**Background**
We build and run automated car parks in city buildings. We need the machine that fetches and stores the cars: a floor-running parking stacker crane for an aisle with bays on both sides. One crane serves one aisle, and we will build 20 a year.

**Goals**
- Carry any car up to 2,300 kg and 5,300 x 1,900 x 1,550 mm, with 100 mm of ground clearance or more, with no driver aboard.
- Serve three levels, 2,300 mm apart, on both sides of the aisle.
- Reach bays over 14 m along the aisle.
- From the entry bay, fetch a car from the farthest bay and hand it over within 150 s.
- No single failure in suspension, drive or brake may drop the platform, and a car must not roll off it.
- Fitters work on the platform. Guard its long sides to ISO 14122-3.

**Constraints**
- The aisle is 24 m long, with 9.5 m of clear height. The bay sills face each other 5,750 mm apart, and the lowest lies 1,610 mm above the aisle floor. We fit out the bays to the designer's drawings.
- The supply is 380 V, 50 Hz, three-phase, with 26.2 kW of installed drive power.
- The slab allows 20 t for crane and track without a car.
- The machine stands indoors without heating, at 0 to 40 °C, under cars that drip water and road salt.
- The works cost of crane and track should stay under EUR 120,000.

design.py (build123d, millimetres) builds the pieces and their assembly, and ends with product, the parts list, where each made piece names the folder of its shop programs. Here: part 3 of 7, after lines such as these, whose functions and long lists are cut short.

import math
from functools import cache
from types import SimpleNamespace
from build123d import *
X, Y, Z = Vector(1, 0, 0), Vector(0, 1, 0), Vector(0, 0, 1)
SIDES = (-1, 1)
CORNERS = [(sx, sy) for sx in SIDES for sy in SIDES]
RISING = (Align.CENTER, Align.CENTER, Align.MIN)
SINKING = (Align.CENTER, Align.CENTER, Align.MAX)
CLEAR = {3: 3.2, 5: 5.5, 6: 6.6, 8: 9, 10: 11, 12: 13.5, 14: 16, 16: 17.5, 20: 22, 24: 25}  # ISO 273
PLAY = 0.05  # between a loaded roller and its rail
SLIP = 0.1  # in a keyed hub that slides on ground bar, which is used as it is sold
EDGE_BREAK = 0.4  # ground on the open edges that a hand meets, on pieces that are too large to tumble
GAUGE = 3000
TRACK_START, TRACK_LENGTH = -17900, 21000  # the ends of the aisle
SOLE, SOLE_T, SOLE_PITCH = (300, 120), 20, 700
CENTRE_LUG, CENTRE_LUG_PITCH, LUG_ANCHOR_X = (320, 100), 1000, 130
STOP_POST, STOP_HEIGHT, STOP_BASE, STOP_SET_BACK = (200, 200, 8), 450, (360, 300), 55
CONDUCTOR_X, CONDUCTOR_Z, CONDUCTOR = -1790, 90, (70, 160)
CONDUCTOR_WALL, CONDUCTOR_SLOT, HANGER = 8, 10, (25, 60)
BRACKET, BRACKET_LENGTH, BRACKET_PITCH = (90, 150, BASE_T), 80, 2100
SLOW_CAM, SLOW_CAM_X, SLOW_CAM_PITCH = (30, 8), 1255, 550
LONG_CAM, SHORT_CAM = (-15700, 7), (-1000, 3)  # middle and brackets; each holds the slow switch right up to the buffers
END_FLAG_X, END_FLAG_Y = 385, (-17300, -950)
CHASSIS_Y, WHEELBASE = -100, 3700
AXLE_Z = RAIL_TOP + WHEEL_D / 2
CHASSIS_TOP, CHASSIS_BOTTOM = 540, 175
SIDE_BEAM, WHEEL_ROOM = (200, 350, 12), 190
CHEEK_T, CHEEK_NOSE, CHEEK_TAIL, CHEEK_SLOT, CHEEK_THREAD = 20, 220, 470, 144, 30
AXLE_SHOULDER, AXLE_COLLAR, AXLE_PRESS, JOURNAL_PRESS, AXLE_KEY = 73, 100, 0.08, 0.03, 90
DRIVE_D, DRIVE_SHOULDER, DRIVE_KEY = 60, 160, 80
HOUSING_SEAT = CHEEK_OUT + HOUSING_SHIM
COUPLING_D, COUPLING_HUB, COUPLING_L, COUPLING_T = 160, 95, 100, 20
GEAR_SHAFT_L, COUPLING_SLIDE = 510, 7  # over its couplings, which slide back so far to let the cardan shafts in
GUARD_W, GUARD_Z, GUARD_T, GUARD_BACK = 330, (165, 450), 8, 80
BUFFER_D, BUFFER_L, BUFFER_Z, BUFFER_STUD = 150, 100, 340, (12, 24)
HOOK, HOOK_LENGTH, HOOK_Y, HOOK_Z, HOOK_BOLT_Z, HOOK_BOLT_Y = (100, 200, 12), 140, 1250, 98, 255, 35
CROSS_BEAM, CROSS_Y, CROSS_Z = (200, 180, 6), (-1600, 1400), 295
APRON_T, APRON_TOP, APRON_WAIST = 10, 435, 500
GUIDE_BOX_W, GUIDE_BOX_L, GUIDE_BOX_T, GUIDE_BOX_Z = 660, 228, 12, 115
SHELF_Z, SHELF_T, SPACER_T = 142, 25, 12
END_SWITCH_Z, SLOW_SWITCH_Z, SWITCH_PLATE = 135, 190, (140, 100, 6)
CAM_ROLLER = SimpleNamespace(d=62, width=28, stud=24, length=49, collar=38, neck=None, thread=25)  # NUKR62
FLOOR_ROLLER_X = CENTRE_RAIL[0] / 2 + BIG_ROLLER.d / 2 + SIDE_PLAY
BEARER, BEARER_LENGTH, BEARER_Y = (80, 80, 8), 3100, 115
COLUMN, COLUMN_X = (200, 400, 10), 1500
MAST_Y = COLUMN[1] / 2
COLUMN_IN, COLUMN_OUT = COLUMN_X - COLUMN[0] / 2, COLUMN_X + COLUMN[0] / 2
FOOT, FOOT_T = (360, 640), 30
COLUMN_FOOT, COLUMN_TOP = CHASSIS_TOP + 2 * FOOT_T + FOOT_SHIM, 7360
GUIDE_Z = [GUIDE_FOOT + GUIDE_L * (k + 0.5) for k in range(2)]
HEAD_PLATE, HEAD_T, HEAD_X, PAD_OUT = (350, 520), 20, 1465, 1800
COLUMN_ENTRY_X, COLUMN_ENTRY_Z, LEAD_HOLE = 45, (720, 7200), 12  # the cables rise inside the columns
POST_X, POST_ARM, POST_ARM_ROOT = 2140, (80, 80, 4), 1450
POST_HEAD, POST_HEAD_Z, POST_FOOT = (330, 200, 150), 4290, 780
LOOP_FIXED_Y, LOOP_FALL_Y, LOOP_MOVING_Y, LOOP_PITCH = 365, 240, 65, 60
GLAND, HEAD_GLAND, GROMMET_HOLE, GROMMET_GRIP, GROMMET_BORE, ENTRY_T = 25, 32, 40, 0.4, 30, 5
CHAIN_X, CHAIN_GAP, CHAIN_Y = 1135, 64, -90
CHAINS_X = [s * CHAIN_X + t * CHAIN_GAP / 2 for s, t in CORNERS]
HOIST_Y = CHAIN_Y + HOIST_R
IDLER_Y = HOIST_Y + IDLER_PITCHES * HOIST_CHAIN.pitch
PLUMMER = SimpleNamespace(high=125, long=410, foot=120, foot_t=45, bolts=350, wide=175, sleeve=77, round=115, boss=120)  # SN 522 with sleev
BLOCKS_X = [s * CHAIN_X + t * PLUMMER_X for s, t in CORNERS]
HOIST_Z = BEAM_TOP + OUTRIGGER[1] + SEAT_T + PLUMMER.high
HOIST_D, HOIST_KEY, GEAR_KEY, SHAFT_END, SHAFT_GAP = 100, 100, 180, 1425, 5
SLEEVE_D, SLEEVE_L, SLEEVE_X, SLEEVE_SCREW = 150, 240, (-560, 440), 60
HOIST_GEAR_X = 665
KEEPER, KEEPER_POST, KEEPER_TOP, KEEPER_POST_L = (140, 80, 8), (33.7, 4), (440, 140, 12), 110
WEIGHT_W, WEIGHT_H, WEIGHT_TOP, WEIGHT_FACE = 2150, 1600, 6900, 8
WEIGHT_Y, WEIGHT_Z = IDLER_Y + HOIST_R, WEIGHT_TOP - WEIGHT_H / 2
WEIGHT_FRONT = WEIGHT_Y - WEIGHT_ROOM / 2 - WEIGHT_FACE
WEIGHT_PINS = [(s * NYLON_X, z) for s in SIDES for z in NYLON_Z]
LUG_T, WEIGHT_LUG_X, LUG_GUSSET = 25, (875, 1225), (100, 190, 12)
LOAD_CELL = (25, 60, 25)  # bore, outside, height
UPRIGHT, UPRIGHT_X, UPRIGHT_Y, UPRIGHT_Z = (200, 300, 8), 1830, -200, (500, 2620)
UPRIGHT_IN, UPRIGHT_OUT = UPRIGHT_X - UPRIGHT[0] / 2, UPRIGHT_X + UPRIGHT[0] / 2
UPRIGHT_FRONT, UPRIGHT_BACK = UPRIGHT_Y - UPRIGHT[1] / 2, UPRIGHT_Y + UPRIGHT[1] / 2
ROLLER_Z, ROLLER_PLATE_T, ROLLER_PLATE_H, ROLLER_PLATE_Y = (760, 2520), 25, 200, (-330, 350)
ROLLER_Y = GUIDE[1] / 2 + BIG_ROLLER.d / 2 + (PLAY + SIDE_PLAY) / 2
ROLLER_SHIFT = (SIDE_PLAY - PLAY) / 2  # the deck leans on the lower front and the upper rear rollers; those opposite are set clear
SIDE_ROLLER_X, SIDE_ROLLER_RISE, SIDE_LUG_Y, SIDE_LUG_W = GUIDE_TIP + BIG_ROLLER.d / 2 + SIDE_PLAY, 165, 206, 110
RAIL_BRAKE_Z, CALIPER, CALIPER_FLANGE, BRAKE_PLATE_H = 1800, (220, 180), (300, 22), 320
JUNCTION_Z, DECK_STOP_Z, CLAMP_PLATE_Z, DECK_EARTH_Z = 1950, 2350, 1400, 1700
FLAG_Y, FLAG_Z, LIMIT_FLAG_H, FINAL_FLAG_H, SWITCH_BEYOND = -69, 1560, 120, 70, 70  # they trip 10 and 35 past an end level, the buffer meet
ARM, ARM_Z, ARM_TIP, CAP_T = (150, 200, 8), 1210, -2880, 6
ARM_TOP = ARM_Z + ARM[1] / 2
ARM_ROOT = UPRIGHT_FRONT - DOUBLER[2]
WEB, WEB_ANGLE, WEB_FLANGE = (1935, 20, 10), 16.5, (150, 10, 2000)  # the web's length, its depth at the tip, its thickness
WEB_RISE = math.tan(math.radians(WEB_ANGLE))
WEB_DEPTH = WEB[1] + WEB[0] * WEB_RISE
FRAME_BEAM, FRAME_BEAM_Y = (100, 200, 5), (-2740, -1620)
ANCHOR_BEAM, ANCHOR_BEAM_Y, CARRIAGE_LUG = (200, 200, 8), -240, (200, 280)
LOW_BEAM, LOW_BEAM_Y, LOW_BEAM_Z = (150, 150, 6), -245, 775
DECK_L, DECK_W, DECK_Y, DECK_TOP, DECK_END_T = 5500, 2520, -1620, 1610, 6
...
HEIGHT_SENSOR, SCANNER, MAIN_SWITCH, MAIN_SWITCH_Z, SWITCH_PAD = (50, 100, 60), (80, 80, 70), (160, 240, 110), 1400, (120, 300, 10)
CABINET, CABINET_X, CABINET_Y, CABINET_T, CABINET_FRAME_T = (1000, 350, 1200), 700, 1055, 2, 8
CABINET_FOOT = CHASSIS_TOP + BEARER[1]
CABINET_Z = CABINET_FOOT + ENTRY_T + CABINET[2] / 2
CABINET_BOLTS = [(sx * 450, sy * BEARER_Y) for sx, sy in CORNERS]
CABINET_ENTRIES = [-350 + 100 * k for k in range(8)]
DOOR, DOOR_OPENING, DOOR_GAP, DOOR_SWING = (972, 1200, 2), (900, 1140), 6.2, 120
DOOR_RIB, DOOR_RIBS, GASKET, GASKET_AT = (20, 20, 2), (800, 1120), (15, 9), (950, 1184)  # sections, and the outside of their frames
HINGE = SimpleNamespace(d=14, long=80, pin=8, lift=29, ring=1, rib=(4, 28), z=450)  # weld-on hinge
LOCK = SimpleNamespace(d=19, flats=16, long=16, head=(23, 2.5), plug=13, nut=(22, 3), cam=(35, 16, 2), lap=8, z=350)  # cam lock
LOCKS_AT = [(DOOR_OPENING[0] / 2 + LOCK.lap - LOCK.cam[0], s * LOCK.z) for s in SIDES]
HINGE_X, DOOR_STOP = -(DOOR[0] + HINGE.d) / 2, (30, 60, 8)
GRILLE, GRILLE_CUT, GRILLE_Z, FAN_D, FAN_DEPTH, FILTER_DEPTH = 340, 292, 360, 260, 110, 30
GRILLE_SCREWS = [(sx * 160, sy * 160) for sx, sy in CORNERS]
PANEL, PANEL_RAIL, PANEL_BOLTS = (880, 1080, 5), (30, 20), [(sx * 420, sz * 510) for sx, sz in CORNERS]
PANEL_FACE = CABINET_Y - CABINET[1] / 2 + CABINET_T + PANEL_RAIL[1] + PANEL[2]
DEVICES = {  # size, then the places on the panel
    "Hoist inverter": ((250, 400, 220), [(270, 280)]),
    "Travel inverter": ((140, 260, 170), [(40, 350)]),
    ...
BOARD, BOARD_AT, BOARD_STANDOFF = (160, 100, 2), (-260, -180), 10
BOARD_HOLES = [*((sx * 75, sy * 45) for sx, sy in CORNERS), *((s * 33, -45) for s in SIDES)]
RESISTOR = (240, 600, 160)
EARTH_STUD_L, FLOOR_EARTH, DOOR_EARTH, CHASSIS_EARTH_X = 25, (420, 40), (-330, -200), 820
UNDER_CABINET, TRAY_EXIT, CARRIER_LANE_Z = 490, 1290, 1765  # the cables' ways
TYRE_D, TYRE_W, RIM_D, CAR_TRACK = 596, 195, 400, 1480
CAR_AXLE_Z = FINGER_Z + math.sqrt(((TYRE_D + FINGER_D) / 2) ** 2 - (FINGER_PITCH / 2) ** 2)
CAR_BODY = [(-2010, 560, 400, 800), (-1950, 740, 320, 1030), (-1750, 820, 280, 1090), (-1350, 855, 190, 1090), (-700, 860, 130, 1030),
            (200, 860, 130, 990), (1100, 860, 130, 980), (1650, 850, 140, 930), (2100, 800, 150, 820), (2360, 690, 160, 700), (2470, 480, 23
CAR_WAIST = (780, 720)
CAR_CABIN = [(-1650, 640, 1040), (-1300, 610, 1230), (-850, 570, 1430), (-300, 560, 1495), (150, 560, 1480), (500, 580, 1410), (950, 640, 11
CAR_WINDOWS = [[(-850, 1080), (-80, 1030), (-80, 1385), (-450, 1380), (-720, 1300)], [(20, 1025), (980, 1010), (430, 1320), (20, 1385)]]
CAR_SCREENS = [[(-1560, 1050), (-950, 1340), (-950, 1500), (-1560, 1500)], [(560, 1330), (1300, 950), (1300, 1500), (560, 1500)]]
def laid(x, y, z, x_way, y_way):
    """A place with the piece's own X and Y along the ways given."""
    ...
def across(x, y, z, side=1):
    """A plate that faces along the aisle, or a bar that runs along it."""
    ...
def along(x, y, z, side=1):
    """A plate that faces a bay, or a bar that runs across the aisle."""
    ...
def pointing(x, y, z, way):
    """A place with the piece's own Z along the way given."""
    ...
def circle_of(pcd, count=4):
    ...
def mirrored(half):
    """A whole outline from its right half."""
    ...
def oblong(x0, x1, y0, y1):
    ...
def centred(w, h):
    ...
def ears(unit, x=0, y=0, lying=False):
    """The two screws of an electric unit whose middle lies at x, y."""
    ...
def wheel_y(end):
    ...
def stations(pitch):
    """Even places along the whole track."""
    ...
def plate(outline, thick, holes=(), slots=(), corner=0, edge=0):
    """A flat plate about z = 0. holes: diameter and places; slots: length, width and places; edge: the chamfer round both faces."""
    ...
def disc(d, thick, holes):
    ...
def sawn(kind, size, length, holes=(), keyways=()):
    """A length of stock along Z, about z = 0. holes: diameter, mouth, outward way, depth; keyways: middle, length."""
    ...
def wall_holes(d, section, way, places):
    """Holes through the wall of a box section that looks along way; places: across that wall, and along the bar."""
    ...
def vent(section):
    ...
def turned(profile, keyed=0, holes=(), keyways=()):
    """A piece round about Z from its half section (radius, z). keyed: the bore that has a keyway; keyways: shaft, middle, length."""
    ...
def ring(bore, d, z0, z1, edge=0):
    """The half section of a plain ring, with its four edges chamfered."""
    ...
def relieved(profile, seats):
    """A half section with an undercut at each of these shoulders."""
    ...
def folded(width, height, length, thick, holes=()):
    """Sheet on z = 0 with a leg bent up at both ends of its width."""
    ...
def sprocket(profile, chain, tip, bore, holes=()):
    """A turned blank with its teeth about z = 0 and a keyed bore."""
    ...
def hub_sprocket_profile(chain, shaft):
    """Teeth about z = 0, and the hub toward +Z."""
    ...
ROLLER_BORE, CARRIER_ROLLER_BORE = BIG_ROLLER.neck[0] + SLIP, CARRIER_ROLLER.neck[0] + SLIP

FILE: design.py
def make_frame_beam():
    return sawn("box", FRAME_BEAM, 2 * UPRIGHT_X - ARM[0], vent(FRAME_BEAM))


def make_anchor_beam():
    return sawn("box", ANCHOR_BEAM, 2 * UPRIGHT_IN, vent(ANCHOR_BEAM))


def make_low_beam():
    return sawn("box", LOW_BEAM, 2 * (UPRIGHT_IN - ROLLER_PLATE_T), vent(LOW_BEAM))


def make_carriage_lug():
    w, length = CARRIAGE_LUG
    return plate(oblong(-w / 2, w / 2, 50 - length, 50), LUG_T, [(CLEAR[24], [(s * CHAIN_GAP / 2, 0) for s in SIDES])])


def make_clamp_plate():
    """Carries the moving end of the hanging cables."""
    root, back = UPRIGHT_OUT - POST_X, UPRIGHT_Y - LOOP_MOVING_Y - 100
    outline = [(root, back), (root + 60, back), (110, -60), (110, 45), (-110, 45), (root, UPRIGHT_BACK - LOOP_MOVING_Y)]
    return plate(outline, ENTRY_T, [(GLAND, [(k * LOOP_PITCH, 0) for k in (-1, 0, 1)])])


def lift_flag(high):
    return plate(oblong(COLUMN_X - SWITCH[0] - UPRIGHT_IN, 0, -high / 2, high / 2), CAP_T)


def make_limit_flag():
    return lift_flag(LIMIT_FLAG_H)


def make_final_flag():
    return lift_flag(FINAL_FLAG_H)


def make_deck_seat():
    return plate(centred(*DECK_FOOT[:2]), DECK_FOOT[2], [(DECK_BOLT_HOLE, DECK_BOLTS)], corner=10)


def make_pad_foot():
    return plate(centred(*DECK_FOOT[:2]), DECK_FOOT[2], [(12, DECK_BOLTS)], corner=10)


def make_deck_pad():
    return sawn("box", DECK_PAD, PAD_H, vent(DECK_PAD))


def make_edge_beam():
    return sawn("channel", EDGE, DECK_BEAM_L, [(CLEAR[12], (EDGE[0] / 2, y - EDGE_Y, s * x), X, EDGE[2]) for x, y in RAILING_BOLTS for s in SIDES])


def make_edge_rib():
    return plate(centred(EDGE[1] - EDGE[2], EDGE[0] - 2 * EDGE[2]), EDGE[2])


def make_track_beam():
    return sawn("box", TRACK_BEAM, 2 * (DOCK_FACE - DOCK_PLATE[1]), vent(TRACK_BEAM))


def make_outer_joist():
    return sawn("box", JOIST, EDGE_Y - TRACK_Y, vent(JOIST))


def make_middle_joist():
    return sawn("box", JOIST, 2 * (TRACK_Y - TRACK_BEAM[0]), vent(JOIST))


def make_deck_end():
    return plate(oblong(TRACK_Y, DECK_W / 2, -EDGE[0] / 2, EDGE[0] / 2), DECK_END_T, edge=EDGE_BREAK)


def make_photocell_plate():
    w, h = PHOTOCELL_PLATE
    top = PHOTOCELL[0] / 2 + 5
    return plate(oblong(-w / 2, w / 2, top - h, top), CAP_T, [(5, ears(PHOTOCELL, lying=True))], corner=8)


def make_deck_track():
    return sawn("angle", TRACK, TRACK_L)


def make_track_ramp():
    """Lies on z = 0 and falls toward +X, the bay."""
    length, width = RAMP
    with BuildPart() as ramp:
        with BuildSketch(Plane.XZ):
            Polygon((0, 0), (length, 0), (length, TRACK[2] - RAMP_DROP), (0, TRACK[2]), align=None)
        extrude(amount=width / 2, both=True)
    return ramp.part


def make_track_flare():
    """Stands on the ramp, and carries on the track's upright leg."""
    (length, thick), high = FLARE, TRACK[1] - TRACK[2]
    drop = RAMP_DROP * length * math.cos(math.radians(FLARE_ANGLE)) / RAMP[0]
    return plate([(0, 0), (length, -drop), (length, high), (0, high)], thick)


def make_walkway_plate():
    """Its edges lie on edge beam and deck end, and against the track."""
    end, ramp, notch = DECK_L / 2, TRACK_L / 2 - FLARE[1], TRACK_Y + FLARE_NOTCH
    return plate([(0, TRACK_Y), (ramp, TRACK_Y), (ramp, notch), (end, notch), (end, DECK_W / 2), (0, DECK_W / 2)], FLOOR_T, [(CLEAR[12], RAILING_BOLTS)])


def make_well_plate():
    """Fills the room between the tracks, from the deck's middle to a dock; the pawl rises through it."""
    start, end, width = PAWL_OPENING
    blank = plate(oblong(0, DOCK_FACE, -WELL_W / 2, WELL_W / 2), FLOOR_T)
    with BuildPart() as floor:
        add(blank)
        with BuildSketch():
            with Locations((PAWL_X + (start + end) / 2, PAWL_Y - DOCK_Y)):
                RectangleRounded(end - start, width, 3)
        extrude(amount=FLOOR_T, both=True, mode=Mode.SUBTRACT)
    return floor.part


def make_horn_plate():
    blank = make_well_plate()
    with BuildPart() as floor:
        add(blank)
        with BuildSketch():
            with Locations((HORN_X, 0)):
                RectangleRounded(HORNS_L, REEL_W + 10, 3)
        extrude(amount=FLOOR_T, both=True, mode=Mode.SUBTRACT)
    return floor.part


def make_cable_horn():
    """A lip on z = 0, then a quarter turn up."""
    with BuildPart() as horn:
        with BuildSketch(Plane.XZ):
            with Locations((0, HORN_R)):
                Circle(HORN_R)
                Circle(HORN_R - FLOOR_T, mode=Mode.SUBTRACT)
            Rectangle(HORN_R, HORN_R, align=(Align.MIN, Align.MIN), mode=Mode.INTERSECT)
            Rectangle(HORN_LIP, FLOOR_T, align=(Align.MAX, Align.MIN))
        extrude(amount=REEL_W / 2, both=True)
    return horn.part


def make_home_flag():
    return plate(centred(*HOME_FLAG[:2]), HOME_FLAG[2])


def make_reel_plate():
    w, h, thick = REEL_PLATE
    return plate(oblong(-w / 2, w / 2, -w / 2, h - w / 2), thick, [(12, REEL_BOLTS)], corner=20)


def make_reel_body():
    """Flange, slip-ring housing and spindle; the drum turns about z = 0."""
    half = REEL_W / 2 + 0.1
    core = turned([(0, -half - 15), (55, -half - 15), (55, -half), (30, -half), (30, half), (100, half), (100, REEL_FACE), (0, REEL_FACE)])
    with BuildPart() as body:
        add(core)
        with BuildSketch(Plane.XY.offset(REEL_FACE)):
            RectangleRounded(240, 240, 20)
            with Locations(*REEL_BOLTS):
                Circle(CLEAR[12] / 2, mode=Mode.SUBTRACT)
        extrude(amount=-15)
    return body.part


def make_reel_drum():
    half, rim, core = REEL_W / 2, REEL_D / 2, REEL_CORE / 2
    profile = [(30.05, -half), (rim, -half), (rim, 4 - half), (core, 4 - half), (core, half - 4), (rim, half - 4), (rim, half), (30.05, half)]
    return turned(profile, holes=[(60, (x, y, half), Z, REEL_W) for x, y in circle_of(300, 3)])


def make_toe_board():
    return plate(centred(PANEL_L + TOE_LAP, TOE_H), TOE_T, edge=EDGE_BREAK)


def make_railing_foot():
    length, width, thick = RAILING_FOOT
    return plate(oblong(-POST[0] / 2, length - POST[0] / 2, -width / 2, width / 2), thick, [(CLEAR[12], [(RAILING_BOLT_X, 0)])])


def make_railing_post():
    return sawn("box", POST, POST_L)


def make_hand_rail():
    return sawn("box", HAND_RAIL, PANEL_L)


def make_knee_rail():
    return sawn("box", BAR, PANEL_L)


def make_aerial_mast():
    return sawn("tube", AERIAL, AERIAL_TOP - RAILING_TOP)


def make_scanner_plate():
    return plate(centred(*SCANNER_PLATE), CAP_T, [(5, ears(SCANNER))], corner=8)


# ==== Docks; the origin of each cross plate lies on the bolt's axis ====

def make_dock_plate():
    """Shuts both track beams, and bears the ramps."""
    (high, thick), half = DOCK_PLATE, WELL_W / 2 + RAMP[1]
    return plate(oblong(DOCK_Y - half, DOCK_Y + half, DOCK_TOP - high, DOCK_TOP), thick, [(DOCK_BARREL[1] + 0.2, [(0, 0)])], edge=EDGE_BREAK)


def make_dock_web():
    """Its notch clears the cable horn."""
    notch, deep = DOCK_NOTCH
    half = [(WELL_W / 2, DOCK_TOP - DOCK_PLATE[0]), (WELL_W / 2, DOCK_TOP), (notch / 2, DOCK_TOP), (notch / 2, DOCK_TOP - deep)]
    return plate([(DOCK_Y + y, z) for y, z in mirrored(half)], DOCK_WEB_T, [(DOCK_BARREL[1] + 0.2, [(0, 0)])])


def barrel_profile():
    """A seat for a bush in each end."""
    (bore, d, length), (_, seat, deep) = DOCK_BARREL, DOCK_BUSH
    end = length / 2
    half = [(bore / 2, end - deep), (seat / 2, end - deep), (seat / 2, end - 1), (seat / 2 + 1, end), (d / 2 - 1, end), (d / 2, end - 1)]
    return [*half, *((r, -z) for r, z in reversed(half))]


def make_dock_barrel():
    return turned(barrel_profile())


def make_dock_bush():
    bore, d, length = DOCK_BUSH
    return turned(ring(bore, d, -length, 0, 0.6))


def dock_bolt_profile():
    """The actuator's rod enters the socket at z = 0; the nose finds a socket that is 14 out of line."""
    (d, length), (nose, taper), (socket, deep) = DOCK_BOLT, DOCK_NOSE, DOCK_SOCKET
    return [(0, deep), (socket / 2, deep), (socket / 2, 0), (d / 2 - 1, 0), (d / 2, 1), (d / 2, length - taper), (nose / 2, length), (0, length)]


DOCK_PIN_HOLE = (DOCK_PIN[0], (DOCK_BOLT[0] / 2, 0, DOCK_PIN_Z), X, DOCK_BOLT[0])


def make_dock_bolt():
    return turned(dock_bolt_profile(), holes=[DOCK_PIN_HOLE])


def make_actuator_plate():
    w, h, thick = ACTUATOR_PLATE
    return plate(oblong(-w / 2, w / 2, DOCK_TOP - h, DOCK_TOP), thick, [(8, ACTUATOR.bolts)])


ROD_START = ACTUATOR.long - ACTUATOR.nose - DOCK_STROKE - ACTUATOR.collar[1]


def make_dock_actuator():
    """Its flange lies on z = 0; the motor hangs below the tube that holds the ball screw."""
    a = ACTUATOR
    with BuildPart() as case:
        with BuildSketch():
            with Locations((0, -a.drop / 2)):
                RectangleRounded(*a.flange[:2], 10)
            with Locations(*a.bolts):
                Circle(CLEAR[8] / 2, mode=Mode.SUBTRACT)
        extrude(amount=a.flange[2])
        with BuildSketch():
            with Locations((0, -a.drop / 2)):
                SlotCenterToCenter(a.drop, a.motor + 4, rotation=90)
        extrude(amount=60)
        Cylinder(a.tube / 2, a.long, align=RISING)
        with Locations((0, -a.drop)):
            Cylinder(a.motor / 2, a.motor_l, align=RISING)
        with Locations((0, 0, ROD_START)):
            Cylinder(a.collar[0] / 2 + PLAY, DOCK_STROKE + a.collar[1], align=RISING, mode=Mode.SUBTRACT)
            Cylinder(a.rod / 2 + PLAY, a.long, align=RISING, mode=Mode.SUBTRACT)
    return case.part


def make_dock_rod():
    (collar, thick), r, bolt = ACTUATOR.collar, ACTUATOR.rod / 2, DOCK_BOLT_X - ACTUATOR_X
    end = bolt + DOCK_SOCKET[1] - 2
    profile = [(0, ROD_START), (collar / 2, ROD_START), (collar / 2, ROD_START + thick), (r, ROD_START + thick), (r, end - 1), (r - 1, end), (0, end)]
    return turned(profile, holes=[(DOCK_PIN[0] + SLIP, (r, 0, bolt + DOCK_PIN_Z), X, 2 * r)])


def make_pawl():
    """Turns about the origin. The carrier meets the -X face of its head, and the bolt's pin runs in the slot of its lever."""
    middle, run, width = PAWL_SLOT
    with BuildPart() as pawl:
        with BuildSketch(Plane.XY.offset(-PAWL_T / 2)):
            Polygon(*PAWL_HEAD, align=None)
            Circle(PAWL_HUB)
            with Locations(Rot(0, 0, -90 - PAWL_SWING / 2)):
                SlotCenterPoint(((middle + run / 2) / 2, 0), (0, 0), PAWL_LEVER)
                SlotCenterPoint((middle, 0), (middle + run / 2, 0), width, mode=Mode.SUBTRACT)
            Circle(PAWL_SCREW.d / 2, mode=Mode.SUBTRACT)
        extrude(amount=PAWL_T)
    return pawl.part


def make_pawl_cheek():
    """Runs from the actuator's plate to the dock's web; its origin is the pawl's pivot."""
    top = DOCK_TOP - PAWL_Z
    return plate(oblong(ACTUATOR_X - PAWL_X, DOCK_WEB_X - PAWL_X, top - PAWL_CHEEK[0], top), PAWL_CHEEK[1], [(PAWL_SCREW.d, [(0, 0)])])


def make_pawl_rest():
    """Takes the carrier's push from the pawl's heel."""
    return sawn("rect", (PAWL_REST, PAWL_REST), PAWL_GAP)


# ==== Carrier and comb ====

AXLE_HOLE, CAM_HOLE = CARRIER_AXLE_D + 10, CAM_D + 15


def make_carrier_side():
    """Its origin lies at the height of the axles. The two shafts with gearmotors have tapped holes for their bearings, and the others slots."""
    end, cam = CARRIER_L / 2, CAM_Z - CARRIER_AXLE_Z
    low, high = (z - CARRIER_AXLE_Z for z in CARRIER_Z)
    humps = [(x + dx, z) for x in reversed(CAM_X) for dx, z in ((140, high), (110, cam + 82), (-110, cam + 82), (-140, high))]
    driven = ((CARRIER_AXLE_X[2], 0, AXLE_UNIT, TRANSFER), (CAM_X[1], cam, CAM_UNIT, COMB))
    units = [(x + u, y + v) for x, y, unit, _ in driven for u, v in unit.bolts]
    cases = [(x - u, y + v) for x, y, _, g in driven for u, v in g.bolts]
    switches = [at for x, z in (*((COMB_SWITCH_X, z) for z in COMB_SWITCH_Z), *((x, HOME_SWITCH_Z) for x in HOME_SWITCH_X))
                for at in ears(SWITCH, x, z - CARRIER_AXLE_Z, lying=True)]
    holes = [(AXLE_HOLE, [driven[0][:2]]), (CAM_HOLE, [driven[1][:2]]), (14, units), (CLEAR[12], cases), (5, switches), (GROMMET_BORE, [(HOME_LEAD_X, CARRIER_LANE_Z - CARRIER_AXLE_Z)])]
    slots = [(run + width + abs(way), width, [(x + way / 2, 0)]) for x, way in zip(CARRIER_AXLE_X, AXLE_TAKE_UP) if way
             for run, width in ((0, AXLE_HOLE), (2 * AXLE_UNIT.bolts[1][0], TAKE_UP_SLOT))]
    slots += [(width + abs(CAM_TAKE_UP[0]), width, [(CAM_X[0] + CAM_TAKE_UP[0] / 2 + u, cam + v) for u, v in places])
              for width, places in ((CAM_HOLE, [(0, 0)]), (TAKE_UP_SLOT, CAM_UNIT.bolts))]
    return plate([(-end, low), (end, low), (end, high), *humps, (-end, high)], CARRIER_T, holes, slots)


def nut_plate(unit, hole):
    """Slides with a bearing, behind the carrier's side."""
    w, h = (2 * max(max(places) + UNIT_EAR, hole / 2 + 8) for places in zip(*unit.bolts))
    return plate(centred(w, h), NUT_PLATE_T, [(hole, [(0, 0)]), (14, unit.bolts)], corner=10)


def make_axle_nut_plate():
    return nut_plate(AXLE_UNIT, AXLE_HOLE)


def make_cam_nut_plate():
    return nut_plate(CAM_UNIT, CAM_HOLE)


def make_jack_lug():
    high, w, thick = JACK_LUG
    return plate(oblong(-JACK_RISE, high - JACK_RISE, -w / 2, w / 2), thick, [(JACK_SCREW[0], [(0, 0)])])


def make_bulkhead():
    """Stands on y = 0; the reel's cable passes under its notch."""
    (notch, deep), high = CABLE_NOTCH, CARRIER_Z[1] - CARRIER_Z[0]
    half = [(notch / 2, deep), (notch, 0), (CARRIER_IN, 0), (CARRIER_IN, high)]
    return plate(mirrored(half), BULKHEAD_T, [(BUFFER_STUD[0], [(PAWL_Y - DOCK_Y, CARRIER_BUFFER_Z - CARRIER_Z[0])])])


def make_carrier_brace():
    return sawn("box", BRACE, 2 * CARRIER_IN, vent(BRACE))


def make_chain_track():
    return sawn("rect", CHAIN_TRACK, CHAIN_TRACK_X[1] - CHAIN_TRACK_X[0])


def make_chain_pan():
    return plate(centred(*CHAIN_PAN[:2]), CHAIN_PAN[2], corner=10)


def make_horn_cheek():
    return plate(centred(HORNS_L, HORN_R), HORN_CHEEK_T)


def make_gland_plate():
    return plate(centred(2 * HORN_MOUTH, REEL_W + 2 * HORN_CHEEK_T), ENTRY_T, [(GLAND, [(0, 0)])])


def make_bush_shelf():
    outer = CARRIER_L / 2 - BULKHEAD_T - GUIDE_PIN_X
    return plate(oblong(outer - BUSH_SHELF[0], outer, -CARRIER_IN, CARRIER_IN), BUSH_SHELF[1], [(BUSH_D + 2 * BUSH_SHIFT, [(0, 0)]), (8, [(0, s * BUSH_BOLT) for s in SIDES])])

def bush_profile():
    bore, body, flange, foot = (GUIDE_PIN_D + BUSH_PLAY) / 2, BUSH_D / 2, BUSH_FLANGE / 2, BUSH_FLANGE_T - BUSH_L
    return [(bore + 1, foot), (body - 1, foot), (body, foot + 1), (body, 0), (flange, 0), (flange, BUSH_FLANGE_T), (bore + 2, BUSH_FLANGE_T),
            (bore, BUSH_FLANGE_T - 2), (bore, foot + 1)]


BUSH_HOLES = [(8 + 2 * BUSH_SHIFT, (0, s * BUSH_BOLT, BUSH_FLANGE_T), Z, BUSH_FLANGE_T) for s in SIDES]


def make_guide_bush():
    return turned(relieved(bush_profile(), [BUSH_D]), holes=BUSH_HOLES)


def make_box_tray():
    return plate(centred(BOX_TRAY_L, 2 * CARRIER_IN), ENTRY_T, [(5, ears(JUNCTION))])


def make_side_bracket():
    w, length, thick = SIDE_BRACKET
    root = CARRIER_OUT - CARRIER_ROLLER_Y
    return plate(oblong(-w / 2, w / 2, root, root + length), thick, [(CARRIER_ROLLER_BORE, [(0, 0)])])


CHAIN_KEYS = [(y + (AXLE_CHAIN.long - AXLE_CHAIN.tooth) / 2, WHEEL_KEY) for y in AXLE_CHAINS_Y]
AXLE_KEYS = [*((s * CARRIER_WHEEL_Y, WHEEL_KEY) for s in SIDES), CHAIN_KEYS[0]]
LINKED_AXLE_KEYS = [*AXLE_KEYS, CHAIN_KEYS[1]]
DRIVEN_AXLE_KEYS = [*LINKED_AXLE_KEYS, (CARRIER_IN - TRANSFER.wide / 2, WHEEL_KEY)]
AXLE_END_HOLES = [(10, (0, 0, s * CARRIER_AXLE_END), s * Z, 26) for s in SIDES]


def make_carrier_axle():
    return sawn("round", (CARRIER_AXLE_D,), 2 * CARRIER_AXLE_END, AXLE_END_HOLES, AXLE_KEYS)


def make_linked_axle():
    return sawn("round", (CARRIER_AXLE_D,), 2 * CARRIER_AXLE_END, AXLE_END_HOLES, LINKED_AXLE_KEYS)


def make_driven_axle():
    return sawn("round", (CARRIER_AXLE_D,), 2 * CARRIER_AXLE_END, AXLE_END_HOLES, DRIVEN_AXLE_KEYS)


def make_axle_sprocket():
    c = AXLE_CHAIN
    return sprocket(hub_sprocket_profile(c, CARRIER_AXLE_D), c, c.tip, CARRIER_AXLE_D, [(GRUB, (0, c.hub / 2, AXLE_SCREW_Z), Y, 20)])


def make_carrier_wheel():
    """An iron centre with a polyurethane tread; it floats a little between the bearing and the washer, which seats on the axle's end."""
    bore, r, half = CARRIER_AXLE_D / 2, CARRIER_WHEEL_D / 2, CARRIER_WHEEL_W / 2
    hub = CARRIER_OUT + AXLE_UNIT.high + 0.3 - CARRIER_WHEEL_Y
    return turned([(bore, hub), (30, hub), (30, -half + 12), (r - 20, -half + 12), (r - 20, -half), (r - 3, -half), (r, 3 - half), (r, half - 3), (r - 3, half),
                   (r - 20, half), (r - 20, half - 12), (30, half - 12), (30, half), (bore, half)], keyed=CARRIER_AXLE_D)


def make_end_washer():
    return disc(52, 5, [(CLEAR[10], [(0, 0)])])


CAM_KEYS = [*((s * (CAM_END - CRANK_HUB[1] / 2), CRANK_KEY) for s in SIDES), (CAM_CHAIN.y + (CAM_CHAIN.long - CAM_CHAIN.tooth) / 2, CAM_CHAIN.long)]
DRIVEN_CAM_KEYS = [*CAM_KEYS, (CARRIER_IN - COMB.wide / 2, GEAR_KEY)]


def make_cam_shaft():
    return sawn("round", (CAM_D,), 2 * CAM_END, keyways=CAM_KEYS)


def make_driven_cam_shaft():
    return sawn("round", (CAM_D,), 2 * CAM_END, keyways=DRIVEN_CAM_KEYS)


def crank_profile():
    """A disc below z = 0, and a hub that is pressed on as far as the bearing."""
    bore, r, hub, foot = (CAM_D - CRANK_PRESS) / 2, CRANK_D / 2, CRANK_HUB[0] / 2, -CRANK_HUB[1]
    return [(bore + 1, foot), (hub - 1, foot), (hub, foot + 1), (hub, -CRANK_T), (r - 1, -CRANK_T), (r, 1 - CRANK_T), (r, -1), (r - 1, 0), (bore + 1, 0), (bore, -1), (bore, foot + 1)]


CRANK_HOLES = [(CAM_ROLLER.stud, (-THROW, 0, 0), Z, CRANK_T)]


def make_crank():
    return turned(crank_profile(), keyed=CAM_D, holes=CRANK_HOLES)


def make_cam_sprocket():
    c = CAM_CHAIN
    return sprocket(hub_sprocket_profile(c, CAM_D), c, c.tip, CAM_D, [(10, (0, c.hub / 2, CAM_SCREW_Z), Y, 25)])


def make_spine():
    screws = wall_holes(6, SPINE, Y, [(0, s * COMB_L / 4 + x) for s in SIDES for x in COVER_SCREWS])
    fingers = [hole for way in (-X, X) for hole in wall_holes(FINGER_HOLE, SPINE, way, [(FINGER_Z - SPINE_FOOT - SPINE[1] / 2, x) for x in FINGER_X])]
    return sawn("box", SPINE, COMB_L, screws + fingers)


def make_spine_cap():
    return plate(centred(SPINE[0] - 4, SPINE[1] - 4), CAP_T, corner=10)


def make_finger():
    return sawn("round", (FINGER_D,), FINGER_Y[1] - FINGER_Y[0])


def make_comb_bar():
    return sawn("rect", COMB_BAR, 2 * SPINE_IN)


def make_cam_pad():
    return plate(centred(*CAM_PAD[:2]), CAM_PAD[2])


def guide_pin_profile():
    r = GUIDE_PIN_D / 2
    return [(0, -GUIDE_PIN_L), (r - 2, -GUIDE_PIN_L), (r, 5 - GUIDE_PIN_L), (r, 0), (0, 0)]


def make_guide_pin():
    return turned(guide_pin_profile())


def make_comb_flag():
    return plate(oblong(-30, 30, -215, 0), CAP_T)


def make_comb_cover():
    return plate(centred(COMB_L / 2 - 2, COVER_W), COVER_T, [(COVER_HOLE, [(x, s * SPINE_Y) for x in COVER_SCREWS for s in SIDES])], corner=10, edge=EDGE_BREAK)


# ==== Cabinet ====

def make_cabinet_shell():
    return folded(CABINET[0], CABINET[1], CABINET[2], CABINET_T)


def make_cabinet_floor():
    return plate(centred(CABINET[0], CABINET[1]), ENTRY_T, [(CLEAR[8], CABINET_BOLTS), (GROMMET_HOLE, [(x, 0) for x in CABINET_ENTRIES])], corner=5)


RESISTOR_ENTRY = (RESISTOR[1] / 2 + 110, 0)


def make_cabinet_roof():
    return plate(centred(CABINET[0], CABINET[1]), ENTRY_T, [(5, ears(RESISTOR, lying=True)), (GROMMET_HOLE, [RESISTOR_ENTRY])], corner=5)


def make_cabinet_frame():
    with BuildPart() as frame:
        with BuildSketch(Plane.XY.offset(-CABINET_FRAME_T / 2)):
            Rectangle(CABINET[0], CABINET[2] + 2 * ENTRY_T)
            RectangleRounded(*DOOR_OPENING, 15, mode=Mode.SUBTRACT)
        extrude(amount=CABINET_FRAME_T)
        chamfer(frame.faces().filter_by(Plane.XY).edges(), EDGE_BREAK)
    return frame.part


def make_switch_pad():
    return plate(centred(*SWITCH_PAD[:2]), SWITCH_PAD[2], [(5, ears(MAIN_SWITCH))], corner=8)


def make_door_stop():
    """Lies against the cabinet's side, x = 0; y = 0 is the frame's face, and the open door's face meets its slanted edge."""
    (reach, back, thick), lean = DOOR_STOP, math.radians(180 - DOOR_SWING)
    proud, beside = DOOR_GAP + DOOR[2] - HINGE.d / 2, CABINET[0] / 2 + HINGE_X
    root = HINGE.d / 2 + beside * math.tan(lean) - proud / math.cos(lean)
    return plate([(0, -back), (0, root), (-reach, root + reach * math.tan(lean)), (-1.5 * reach, 0)], thick)


DOOR_BUTTON_AT, DOOR_T = (-330, 100), DOOR[2]
DOOR_FITTINGS = ears(STOP_BOX, *DOOR_BUTTON_AT) + [(x, y + s * GRILLE_Z) for s in SIDES for x, y in GRILLE_SCREWS]


def make_cabinet_door():
    sheet = plate(centred(*DOOR[:2]), DOOR_T, [(CLEAR[5], DOOR_FITTINGS), (20, [DOOR_BUTTON_AT])], corner=10, edge=EDGE_BREAK)
    with BuildSketch() as lock_hole:
        Circle(LOCK.d / 2 + 0.1)
        Rectangle(2 * LOCK.d, LOCK.flats + 0.2, mode=Mode.INTERSECT)
    with BuildPart() as door:
        add(sheet)
        with BuildSketch():
            with Locations(*((0, s * GRILLE_Z) for s in SIDES)):
                RectangleRounded(GRILLE_CUT, GRILLE_CUT, 3)
            with Locations(*LOCKS_AT):
                add(lock_hole.sketch)
        extrude(amount=DOOR_T, both=True, mode=Mode.SUBTRACT)
    return door.part


def make_door_rib():
    return sawn("box", DOOR_RIB, DOOR_RIBS[1] - 2 * DOOR_RIB[0], vent(DOOR_RIB))


def make_door_rail():
    return sawn("box", DOOR_RIB, DOOR_RIBS[0])


def make_door_gasket():
    """Sticks to the door at z = 0; the locks squeeze it by a third."""
    (width, thick), (w, h) = GASKET, GASKET_AT
    with BuildPart() as gasket:
        with BuildSketch():
            RectangleRounded(w, h, 2 * width)
            RectangleRounded(w - 2 * width, h - 2 * width, width, mode=Mode.SUBTRACT)
        extrude(amount=-thick)
    return gasket.part


def hinge_half(side):
    """Half a barrel along Z, with its rounded end. The upper half has its rib toward the door, +X; the lower one, side -1, toward the frame, +Y."""
    long = (HINGE.long - HINGE.ring) / 2
    with BuildPart() as half:
        with Locations(Location((0, 0, side * (HINGE.long - long) / 2), (0, 0, 90 * (side < 0)))):
            Cylinder(HINGE.d / 2, long)
            fillet(half.edges().filter_by(GeomType.CIRCLE).sort_by(Axis.Z, reverse=side < 0)[-1], 5)
            Box(HINGE.d / 2, *HINGE.rib, align=(Align.MIN, Align.CENTER, Align.CENTER))
    return half.part


def make_frame_hinge():
    barrel = hinge_half(-1)
    with BuildPart() as half:
        add(barrel)
        with Locations((0, 0, HINGE.lift)):
            Cylinder(HINGE.pin / 2, HINGE.lift + HINGE.ring, align=SINKING)
        chamfer(half.edges().filter_by(GeomType.CIRCLE).sort_by(Axis.Z)[-1], 1)
    return half.part


def make_door_hinge():
    barrel = hinge_half(1)
    with BuildPart() as half:
        add(barrel)
        Cylinder(HINGE.pin / 2 + 0.1, HINGE.lift + 1, align=RISING, mode=Mode.SUBTRACT)
    return half.part


def make_hinge_ring():
    return turned(ring(HINGE.pin + 0.2, HINGE.d, -HINGE.ring / 2, HINGE.ring / 2))


def make_lock_barrel():
    """Its head lies on the door's face, z = 0."""
    with BuildPart() as barrel:
        Cylinder(LOCK.d / 2, LOCK.long, align=SINKING)
        Box(LOCK.d, LOCK.flats, 2 * LOCK.long, mode=Mode.INTERSECT)
        Cylinder(LOCK.head[0] / 2, LOCK.head[1], align=RISING)
        chamfer(barrel.edges().group_by(Axis.Z)[-1], 1)
        Cylinder(LOCK.plug / 2 + PLAY, 3 * LOCK.long, mode=Mode.SUBTRACT)
    return barrel.part


def make_lock_plug():
    """Locked, its cam reaches behind the frame toward +X."""
    (reach, width, thick), root = LOCK.cam, -LOCK.long - 0.2
    with BuildPart() as plug:
        with Locations((0, 0, LOCK.head[1])):
            Cylinder(LOCK.plug / 2, LOCK.head[1] - root, align=SINKING)
            Box(2.3, 7.8, 2 * LOCK.long, mode=Mode.SUBTRACT)  # the key's way
        with BuildSketch(Plane.XY.offset(root)) as cam:
            Circle(width / 2)
            Rectangle(reach, width, align=(Align.MIN, Align.CENTER))
            fillet(cam.vertices().group_by(Axis.X)[-1], 3)
        extrude(amount=-thick)
        with BuildSketch(Plane.XY.offset(root)):
            RegularPolygon(4, 6, major_radius=False)
        extrude(amount=-5.5)
    return plug.part


def make_lock_nut():
    with BuildPart() as nut:
        with BuildSketch(Plane.XY.offset(-DOOR_T)):
            RegularPolygon(LOCK.nut[0] / 2, 6, major_radius=False)
            Circle(LOCK.d / 2 + PLAY, mode=Mode.SUBTRACT)
        extrude(amount=-LOCK.nut[1])
    return nut.part


def make_filter_grille(depth=FILTER_DEPTH):
    """Its flange lies on the door at z = 0, louvres outward."""
    with BuildPart() as grille:
        with BuildSketch():
            RectangleRounded(GRILLE, GRILLE, 8)
            with Locations(*GRILLE_SCREWS):
                Circle(CLEAR[5] / 2, mode=Mode.SUBTRACT)
        extrude(amount=EAR_T)
        with BuildSketch(Plane.XY.offset(-depth)):
            RectangleRounded(GRILLE_CUT - 2, GRILLE_CUT - 2, 6)
        extrude(amount=depth + 14)
        with Locations((0, 0, EAR_T)):
            Cylinder(FAN_D / 2, depth + EAR_T, align=SINKING, mode=Mode.SUBTRACT)
        with BuildSketch(Plane.XY.offset(EAR_T)):
            with GridLocations(0, 20, 1, 13):
                SlotOverall(FAN_D + 10, 14)
        extrude(amount=10, mode=Mode.SUBTRACT)
    return grille.part


FAN_HUB = (20 - FAN_DEPTH, 60 - FAN_DEPTH)


def make_cabinet_fan():
    """A filter grille with the fan's motor on a strut behind it."""
    low, high = FAN_HUB
    grille, motor = make_filter_grille(FAN_DEPTH), turned([(0, -FAN_DEPTH), (45, -FAN_DEPTH), (45, low), (15, low), (15, high), (22, high), (22, high + 4), (0, high + 4)])
    with BuildPart() as fan:
        add(grille)
        add(motor)
        with Locations((0, 0, -FAN_DEPTH)):
            Box(FAN_D + 10, 20, 8, align=RISING)
    return fan.part


def make_fan_impeller():
    low, high = FAN_HUB
    hub = turned(ring(30.1, 90, low + 0.1, high - 0.1))
    with BuildPart() as impeller:
        add(hub)
        with Locations((0, 0, (low + high) / 2)), PolarLocations(80, 7):
            Box(88, 56, 2, rotation=(35, 0, 0))
    return impeller.part


def make_panel_rail():
    return sawn("rect", PANEL_RAIL, PANEL[1], [(8, (0, PANEL_RAIL[1] / 2, z), Y, PANEL_RAIL[1]) for x, z in PANEL_BOLTS if x > 0])


def make_panel():
    screws = [at for unit, places in DEVICES.values() for x, y in places for at in ears(unit, x, y)]
    return plate(centred(*PANEL[:2]), PANEL[2], [(CLEAR[8], PANEL_BOLTS), (5, screws), (3, [(BOARD_AT[0] + x, BOARD_AT[1] + y) for x, y in BOARD_HOLES])], corner=8)


def make_brake_board():
    with BuildPart() as board:
        with BuildSketch():
            Rectangle(*BOARD[:2])
            with Locations(*BOARD_HOLES):
                Circle(CLEAR[3] / 2, mode=Mode.SUBTRACT)
        extrude(amount=BOARD[2])
    return board.part


def make_board_spacer():
    return turned(ring(CLEAR[3], 6, 0, BOARD_STANDOFF))


# ==== The saloon that the comb carries; z = 0 is the foot of its tyres ====

@cache
def car_shell():
    with BuildPart() as shell:
        for x, half, low, high in CAR_BODY:
            with BuildSketch(Plane.YZ.offset(x)) as section:
                Polygon(*mirrored([(half, low), (half, high)]), align=None)
                fillet(section.vertices().group_by(Axis.Y)[-1], 0.22 * (high - low))
                fillet(section.vertices().group_by(Axis.Y)[0], 0.15 * (high - low))
        loft()
        for x, half, high in CAR_CABIN:
            with BuildSketch(Plane.YZ.offset(x)) as section:
                Polygon(*mirrored([(CAR_WAIST[0], CAR_WAIST[1]), (half + 60, high)]), align=None)
                fillet(section.vertices().group_by(Axis.Y)[-1], 110)
        loft()
    return shell.part


@cache
def car_openings():
    with BuildPart() as openings:
        for outlines, near, far in ((CAR_WINDOWS, 600, 900), (CAR_WINDOWS, -900, -600), (CAR_SCREENS, -540, 540)):
            with BuildSketch(Plane.XZ.offset(near)):
                for outline in outlines:
                    Polygon(*outline, align=None)
            extrude(amount=far - near, dir=-Y)
    return openings.part


CAR_WHEELS = [(x, s * CAR_TRACK / 2) for x in (REAR_AXLE, FRONT_AXLE) for s in SIDES]


def make_car_body():
    shell, openings = car_shell(), car_openings()
    with BuildPart() as body:
        add(shell)
        add(openings, mode=Mode.SUBTRACT)
        with Locations(*(pointing(x, y - math.copysign(TYRE_W / 2, y), TYRE_D / 2, Y * math.copysign(1, y)) for x, y in CAR_WHEELS)):
            Cylinder(TYRE_D / 2 + 35, 300, align=RISING, mode=Mode.SUBTRACT)
    return body.part


def make_car_glass():
    shell, openings = car_shell(), car_openings()
    with BuildPart() as glass:
        add(shell)
        add(openings, mode=Mode.INTERSECT)
    return glass.part


def make_car_tyre():
    with BuildPart() as tyre:
        Cylinder(TYRE_D / 2, TYRE_W)
        fillet(tyre.edges().filter_by(GeomType.CIRCLE), 35)
        with Locations((0, 0, TYRE_W / 2)):
            Cylinder(RIM_D / 2, 30, align=SINKING, mode=Mode.SUBTRACT)
    return tyre.part


def make_car_rim():
    with BuildPart() as rim:
        with BuildSketch(Plane.XY.offset(TYRE_W / 2 - 30)):
            Circle(RIM_D / 2)
            with PolarLocations(RIM_D * 0.31, 6):
                Ellipse(52, 36, mode=Mode.SUBTRACT)
        extrude(amount=25)
    return rim.part


# ==== Assembly ====

PLACED = {}  # each piece's shape and the places of its copies


def copies(name, shape, places):
    PLACED[name] = shape, places
    return [at * shape for at in places]


def within(frames, places):
    """Every place of a list in every frame of another."""
    return [frame * at for frame in frames for at in places]


def spots(points, z=0):
    return [Pos(x, y, z) for x, y in points]


def flipped(z=0):
    return Pos(0, 0, z) * Rot(180, 0, 0)


def behind(points, z):
    """Screws that go in from the back of a plate."""
    return [Pos(x, y, 0) * flipped(z) for x, y in points]


TRACK_MIDDLE = TRACK_START + TRACK_LENGTH / 2
SOLES = [Pos(s * GAUGE / 2, y, SOLE_T / 2) for s in SIDES for y in stations(SOLE_PITCH)]
CENTRE_LUGS = [Pos(0, y, 0) for y in stations(CENTRE_LUG_PITCH)]
STOPS = [Pos(sx * GAUGE / 2, TRACK_MIDDLE + sy * (TRACK_LENGTH / 2 + STOP_SET_BACK + STOP_POST[1] / 2), 0) for sx, sy in CORNERS]
BRACKETS = [across(CONDUCTOR_X - CONDUCTOR[0] / 2 - HANGER[0], y, 0, -1) for y in stations(BRACKET_PITCH)]
END_FLAGS = [across(s * END_FLAG_X, y, 0, s) for s, y in zip(SIDES, END_FLAG_Y)]
CAM_BRACKETS = [across(SLOW_CAM_X - BRACKET[2] / 2, y + (k - count // 2) * SLOW_CAM_PITCH, 0) for y, count in (LONG_CAM, SHORT_CAM) for k in range(count)]
CONDUCTOR_AT = across(CONDUCTOR_X, TRACK_MIDDLE, CONDUCTOR_Z)

WHEELS = [laid(sx * GAUGE / 2, wheel_y(sy), AXLE_Z, Z, sx * Y) for sy in SIDES for sx in SIDES]  # front pair first; own Z is inward
HOUSINGS = within(WHEELS, [flipped(-HOUSING_SEAT), Pos(0, 0, HOUSING_SEAT)])
WHEEL_BEARINGS = within(WHEELS, [flipped(-AXLE_SHOULDER), Pos(0, 0, AXLE_SHOULDER)])
BEAM_ENDS = [across(sx * GAUGE / 2, wheel_y(sy) + sy * (CHEEK_NOSE + CHEEK_T / 2), BUFFER_Z, -sy) for sx, sy in CORNERS]  # own Z is outward
GUARD_FACE = CHEEK_T / 2 + GUARD_T
HOOKS = [across(sx * (GAUGE / 2 - SIDE_BEAM[0] / 2 - HOOK[2]), CHASSIS_Y + sy * HOOK_Y, HOOK_Z, sx) for sx, sy in CORNERS]
APRON_Y = [y - CROSS_BEAM[0] / 2 - APRON_T / 2 for y in CROSS_Y]
GUIDE_BOX_Y = [y - APRON_T / 2 - GUIDE_BOX_L / 2 for y in APRON_Y]
FLOOR_ROLLERS = [Pos(s * FLOOR_ROLLER_X, y, SHELF_Z - SPACER_T) for y in GUIDE_BOX_Y for s in SIDES]
SLOW_SWITCH = across(SLOW_CAM_X, CROSS_Y[0] + CROSS_BEAM[0] / 2 + SWITCH_PLATE[2], SLOW_SWITCH_Z, -1)
TRAVEL_AT = laid(0, wheel_y(1), AXLE_Z, Z, -Y)
SHAFT_COUPLINGS = [TRAVEL_AT * flipped(COUPLING_L - GEAR_SHAFT_L / 2), TRAVEL_AT * Pos(0, 0, GEAR_SHAFT_L / 2 - COUPLING_L)]
COUPLINGS = within(WHEELS[2:], [Pos(0, 0, DRIVE_SHOULDER)]) + SHAFT_COUPLINGS
FEET = [Pos(s * COLUMN_X, MAST_Y, CHASSIS_TOP + FOOT_T) for s in SIDES]
HEADS = [laid(s * HEAD_X, MAST_Y, COLUMN_TOP + HEAD_T, s * X, s * Y) for s in SIDES]
GUIDES = [laid(s * COLUMN_OUT, MAST_Y, z, s * X, Y) for s in SIDES for z in GUIDE_Z]
POST_HEADS = [Pos(s * POST_X, COLUMN[1], POST_HEAD_Z) for s in SIDES]
COLUMN_EXITS = [pointing(s * COLUMN_X, COLUMN[1], COLUMN_ENTRY_Z[1], Y) for s in SIDES]
LOOP_HOLES = [(0, 0), (1, -1), (1, 0), (1, 1)]  # which post, which hole

HOIST_AT = along(HOIST_GEAR_X, HOIST_Y, HOIST_Z)
PLUMMERS = [along(x, y, HOIST_Z) for y in (HOIST_Y, IDLER_Y) for x in BLOCKS_X]
SLEEVES = [along(x, HOIST_Y, HOIST_Z) for x in SLEEVE_X]
SPROCKETS = [laid(s * CHAIN_X + t * CHAIN_GAP / 2, y, HOIST_Z, Y, t * Z) for y in (HOIST_Y, IDLER_Y) for s, t in CORNERS]
KEEPER_Z = HOIST_Z + PLUMMER.boss + KEEPER_POST_L
CARRIAGE_ANCHORS = [Pos(x, CHAIN_Y, ARM_TOP) * Rot(0, 0, 90) for x in CHAINS_X]  # at the lug's underside
ANCHORS = CARRIAGE_ANCHORS + [Pos(x, WEIGHT_Y, WEIGHT_TOP) * Rot(0, 0, 90) for x in CHAINS_X]
ANCHOR_SPRINGS = within(CARRIAGE_ANCHORS, [flipped(-LOAD_CELL[2])]) + within(ANCHORS[len(CHAINS_X):], [flipped()])
PINS = [across(x, WEIGHT_FRONT, z) for x, z in WEIGHT_PINS]

ROLLER_SETS = [(s, z, toward) for s in SIDES for z, toward in zip(ROLLER_Z, (1, -1))]  # toward: the way to the other set
MAIN_ROLLERS = [pointing(s * (UPRIGHT_IN - ROLLER_PLATE_T - SPACER_T), MAST_Y + toward * ROLLER_SHIFT + t * ROLLER_Y, z, s * X) for s, z, toward in ROLLER_SETS for t in SIDES]
SIDE_ROLLERS = [pointing(s * SIDE_ROLLER_X, SIDE_LUG_Y, z + toward * SIDE_ROLLER_RISE, Y) for s, z, toward in ROLLER_SETS]
RAIL_BRAKES = [laid(s * UPRIGHT_IN, MAST_Y, RAIL_BRAKE_Z, s * X, Y) for s in SIDES]
WEB_ROOT = Vector(UPRIGHT_X, ARM_ROOT, ARM_Z - ARM[1] / 2)
WEB_SLOPE = Vector(0, -1, WEB_RISE).normalized()
WEB_FOOT = WEB_ROOT - Z * (WEB_DEPTH + WEB_FLANGE[1] / 2 / math.cos(math.radians(WEB_ANGLE))) + WEB_SLOPE * (WEB_FLANGE[2] / 2)
DECK = Pos(0, DECK_Y, 0)
QUARTERS = [DECK * laid(0, 0, DECK_TOP + FLOOR_T / 2, sx * X, sy * Y) for sx, sy in CORNERS]
DECK_SEATS = [DECK * Pos(sx * UPRIGHT_X, sy * y, ARM_TOP) for y in PAD_Y for sx, sy in CORNERS]
FLARE_SET_OUT = TRACK[2] * math.tan(math.radians(FLARE_ANGLE))
FLARES = [DECK * laid(sx * (TRACK_L / 2 + FLARE_SET_OUT), sy * (TRACK_Y - TRACK[2]), TRACK_TOP, (sx * X).rotate(Axis.Z, sx * sy * FLARE_ANGLE), Z) * Pos(0, 0, -sx * sy * FLARE[1] / 2)
          for sx, sy in CORNERS]
RAILING_SCREWS = [DECK * Pos(sx * x, sy * y, DECK_TOP + FLOOR_T) for sy in SIDES for sx in SIDES for x, y in RAILING_BOLTS]
SCANNERS = [DECK * Pos(s * SCANNER_X, DECK_W / 2 - TOE_T - POST[1] - BAR[0] / 2, BAR_Z[1] + BAR[1] / 2 + CAP_T) for s in SIDES]
DOCKS = [DECK * laid(0, -s * DOCK_Y, DOCK_Z, s * X, s * Y) for s in SIDES]
BARRELS = within(DOCKS, [along(DOCK_FACE - DOCK_BARREL[2] / 2, 0, 0)])
ACTUATORS = within(DOCKS, [along(ACTUATOR_X, 0, 0)])
PAWLS = within(DOCKS, [across(PAWL_X, PAWL_Y, PAWL_Z)])
PANELS = [DECK * laid(sx * PANEL_X, sy * DECK_W / 2, DECK_TOP + FLOOR_T, sy * X, sy * Y) for sy in SIDES for sx in SIDES]  # own Y is outward
REEL_AT = DECK * across(REEL_X, 0, REEL_Z, -1)

AXLES = [DECK * across(x, 0, CARRIER_AXLE_Z, -1) for x in CARRIER_AXLE_X]  # own Z points to the mast
CAMS = [DECK * laid(x, 0, CAM_Z, -Z, -X) for x in CAM_X]
TRANSFER_AT = AXLES[2] * Pos(0, 0, CARRIER_IN - TRANSFER.wide / 2)
COMB_AT = DECK * across(CAM_X[1], CARRIER_IN - COMB.wide / 2, CAM_Z, -1)
AXLE_UNITS = within(AXLES, [flipped(-CARRIER_OUT), Pos(0, 0, CARRIER_OUT)])
CAM_UNITS = within(CAMS, [flipped(-CARRIER_OUT), Pos(0, 0, CARRIER_OUT)])
AXLE_SPROCKETS = [AXLES[k + t] * Pos(0, 0, y) for k, y in enumerate(AXLE_CHAINS_Y) for t in (0, 1)]
SLIDING_AXLE_UNITS = [at for k, at in enumerate(AXLE_UNITS) if AXLE_TAKE_UP[k // 2]]
TAKE_UPS = [(x, z, unit, math.copysign(1, way)) for shafts, z, unit, ways in ((CARRIER_AXLE_X, CARRIER_AXLE_Z, AXLE_UNIT, AXLE_TAKE_UP), (CAM_X, CAM_Z, CAM_UNIT, CAM_TAKE_UP))
            for x, way in zip(shafts, ways) if way]
JACKS = [DECK * laid(x - way * (max(unit.bolts)[0] + UNIT_EAR), s * (CARRIER_OUT + JACK_RISE), z, s * Y, -way * s * Z) for x, z, unit, way in TAKE_UPS for s in SIDES]  # at each screw's tip
BULKHEADS = [DECK * along(s * (CARRIER_L - BULKHEAD_T) / 2, 0, CARRIER_Z[0], s) for s in SIDES]
REEL_ANCHOR = DECK * Pos(REEL_ANCHOR_X, 0, HORN_FOOT)
CARRIER_WHEELS = within(AXLES, [flipped(-CARRIER_WHEEL_Y), Pos(0, 0, CARRIER_WHEEL_Y)])
CRANKS = within(CAMS, [flipped(-CAM_END), Pos(0, 0, CAM_END)])
CAM_ROLLERS = within(CRANKS, [Pos(-THROW, 0, 0) * flipped()])
CARRIER_ROLLERS = [DECK * Pos(sx * SIDE_BRACKET_X, sy * CARRIER_ROLLER_Y, SIDE_BRACKET_Z) for sx, sy in CORNERS]
BUSHES = [DECK * laid(s * GUIDE_PIN_X, 0, CARRIER_Z[1] - BUSH_FLANGE_T, s * X, s * Y) for s in SIDES]
COVERS = [DECK * Pos(s * COMB_L / 4, 0, SPINE_TOP) for s in SIDES]
CAR = DECK * Pos(0, 0, CAR_AXLE_Z - TYRE_D / 2)
CAR_HUBS = [CAR * pointing(x, y, TYRE_D / 2, Y * math.copysign(1, y)) for x, y in CAR_WHEELS]

CABINET_AT = Pos(CABINET_X, CABINET_Y, CABINET_FOOT)
CABINET_ROOF = CABINET_AT * Pos(0, 0, CABINET[2] + ENTRY_T)

PANEL_AT = across(CABINET_X, PANEL_FACE, CABINET_Z, -1)
FRAME_AT = across(CABINET_X, CABINET_Y + CABINET[1] / 2 + CABINET_FRAME_T, CABINET_Z, -1)
DOOR_AT = FRAME_AT * Pos(0, 0, DOOR_GAP)
HINGES = within([FRAME_AT], [pointing(HINGE_X, s * HINGE.z, HINGE.d / 2, Y) for s in SIDES])
LOCKS = within([DOOR_AT], spots(LOCKS_AT, DOOR_T))
MAIN_SWITCH_AT = along(CABINET_X - CABINET[0] / 2 - SWITCH_PAD[2], CABINET_Y, MAIN_SWITCH_Z, -1)
GRILLES = within([DOOR_AT], spots([(0, s * GRILLE_Z) for s in SIDES], DOOR_T))  # the fan below, the outlet above
EARTH_STUDS = [CABINET_AT * Pos(*FLOOR_EARTH, ENTRY_T), DOOR_AT * Pos(*DOOR_EARTH, 0) * flipped(), Pos(CHASSIS_EARTH_X, CABINET_Y + BEARER_Y, CHASSIS_TOP) * flipped(),
               pointing(UPRIGHT_OUT, UPRIGHT_Y, DECK_EARTH_Z, X), DECK * Pos(BOX_TRAY_X, CARRIER_EARTH_Y, BOX_TRAY_Z + ENTRY_T)]
LYING = Rot(0, 0, 90)
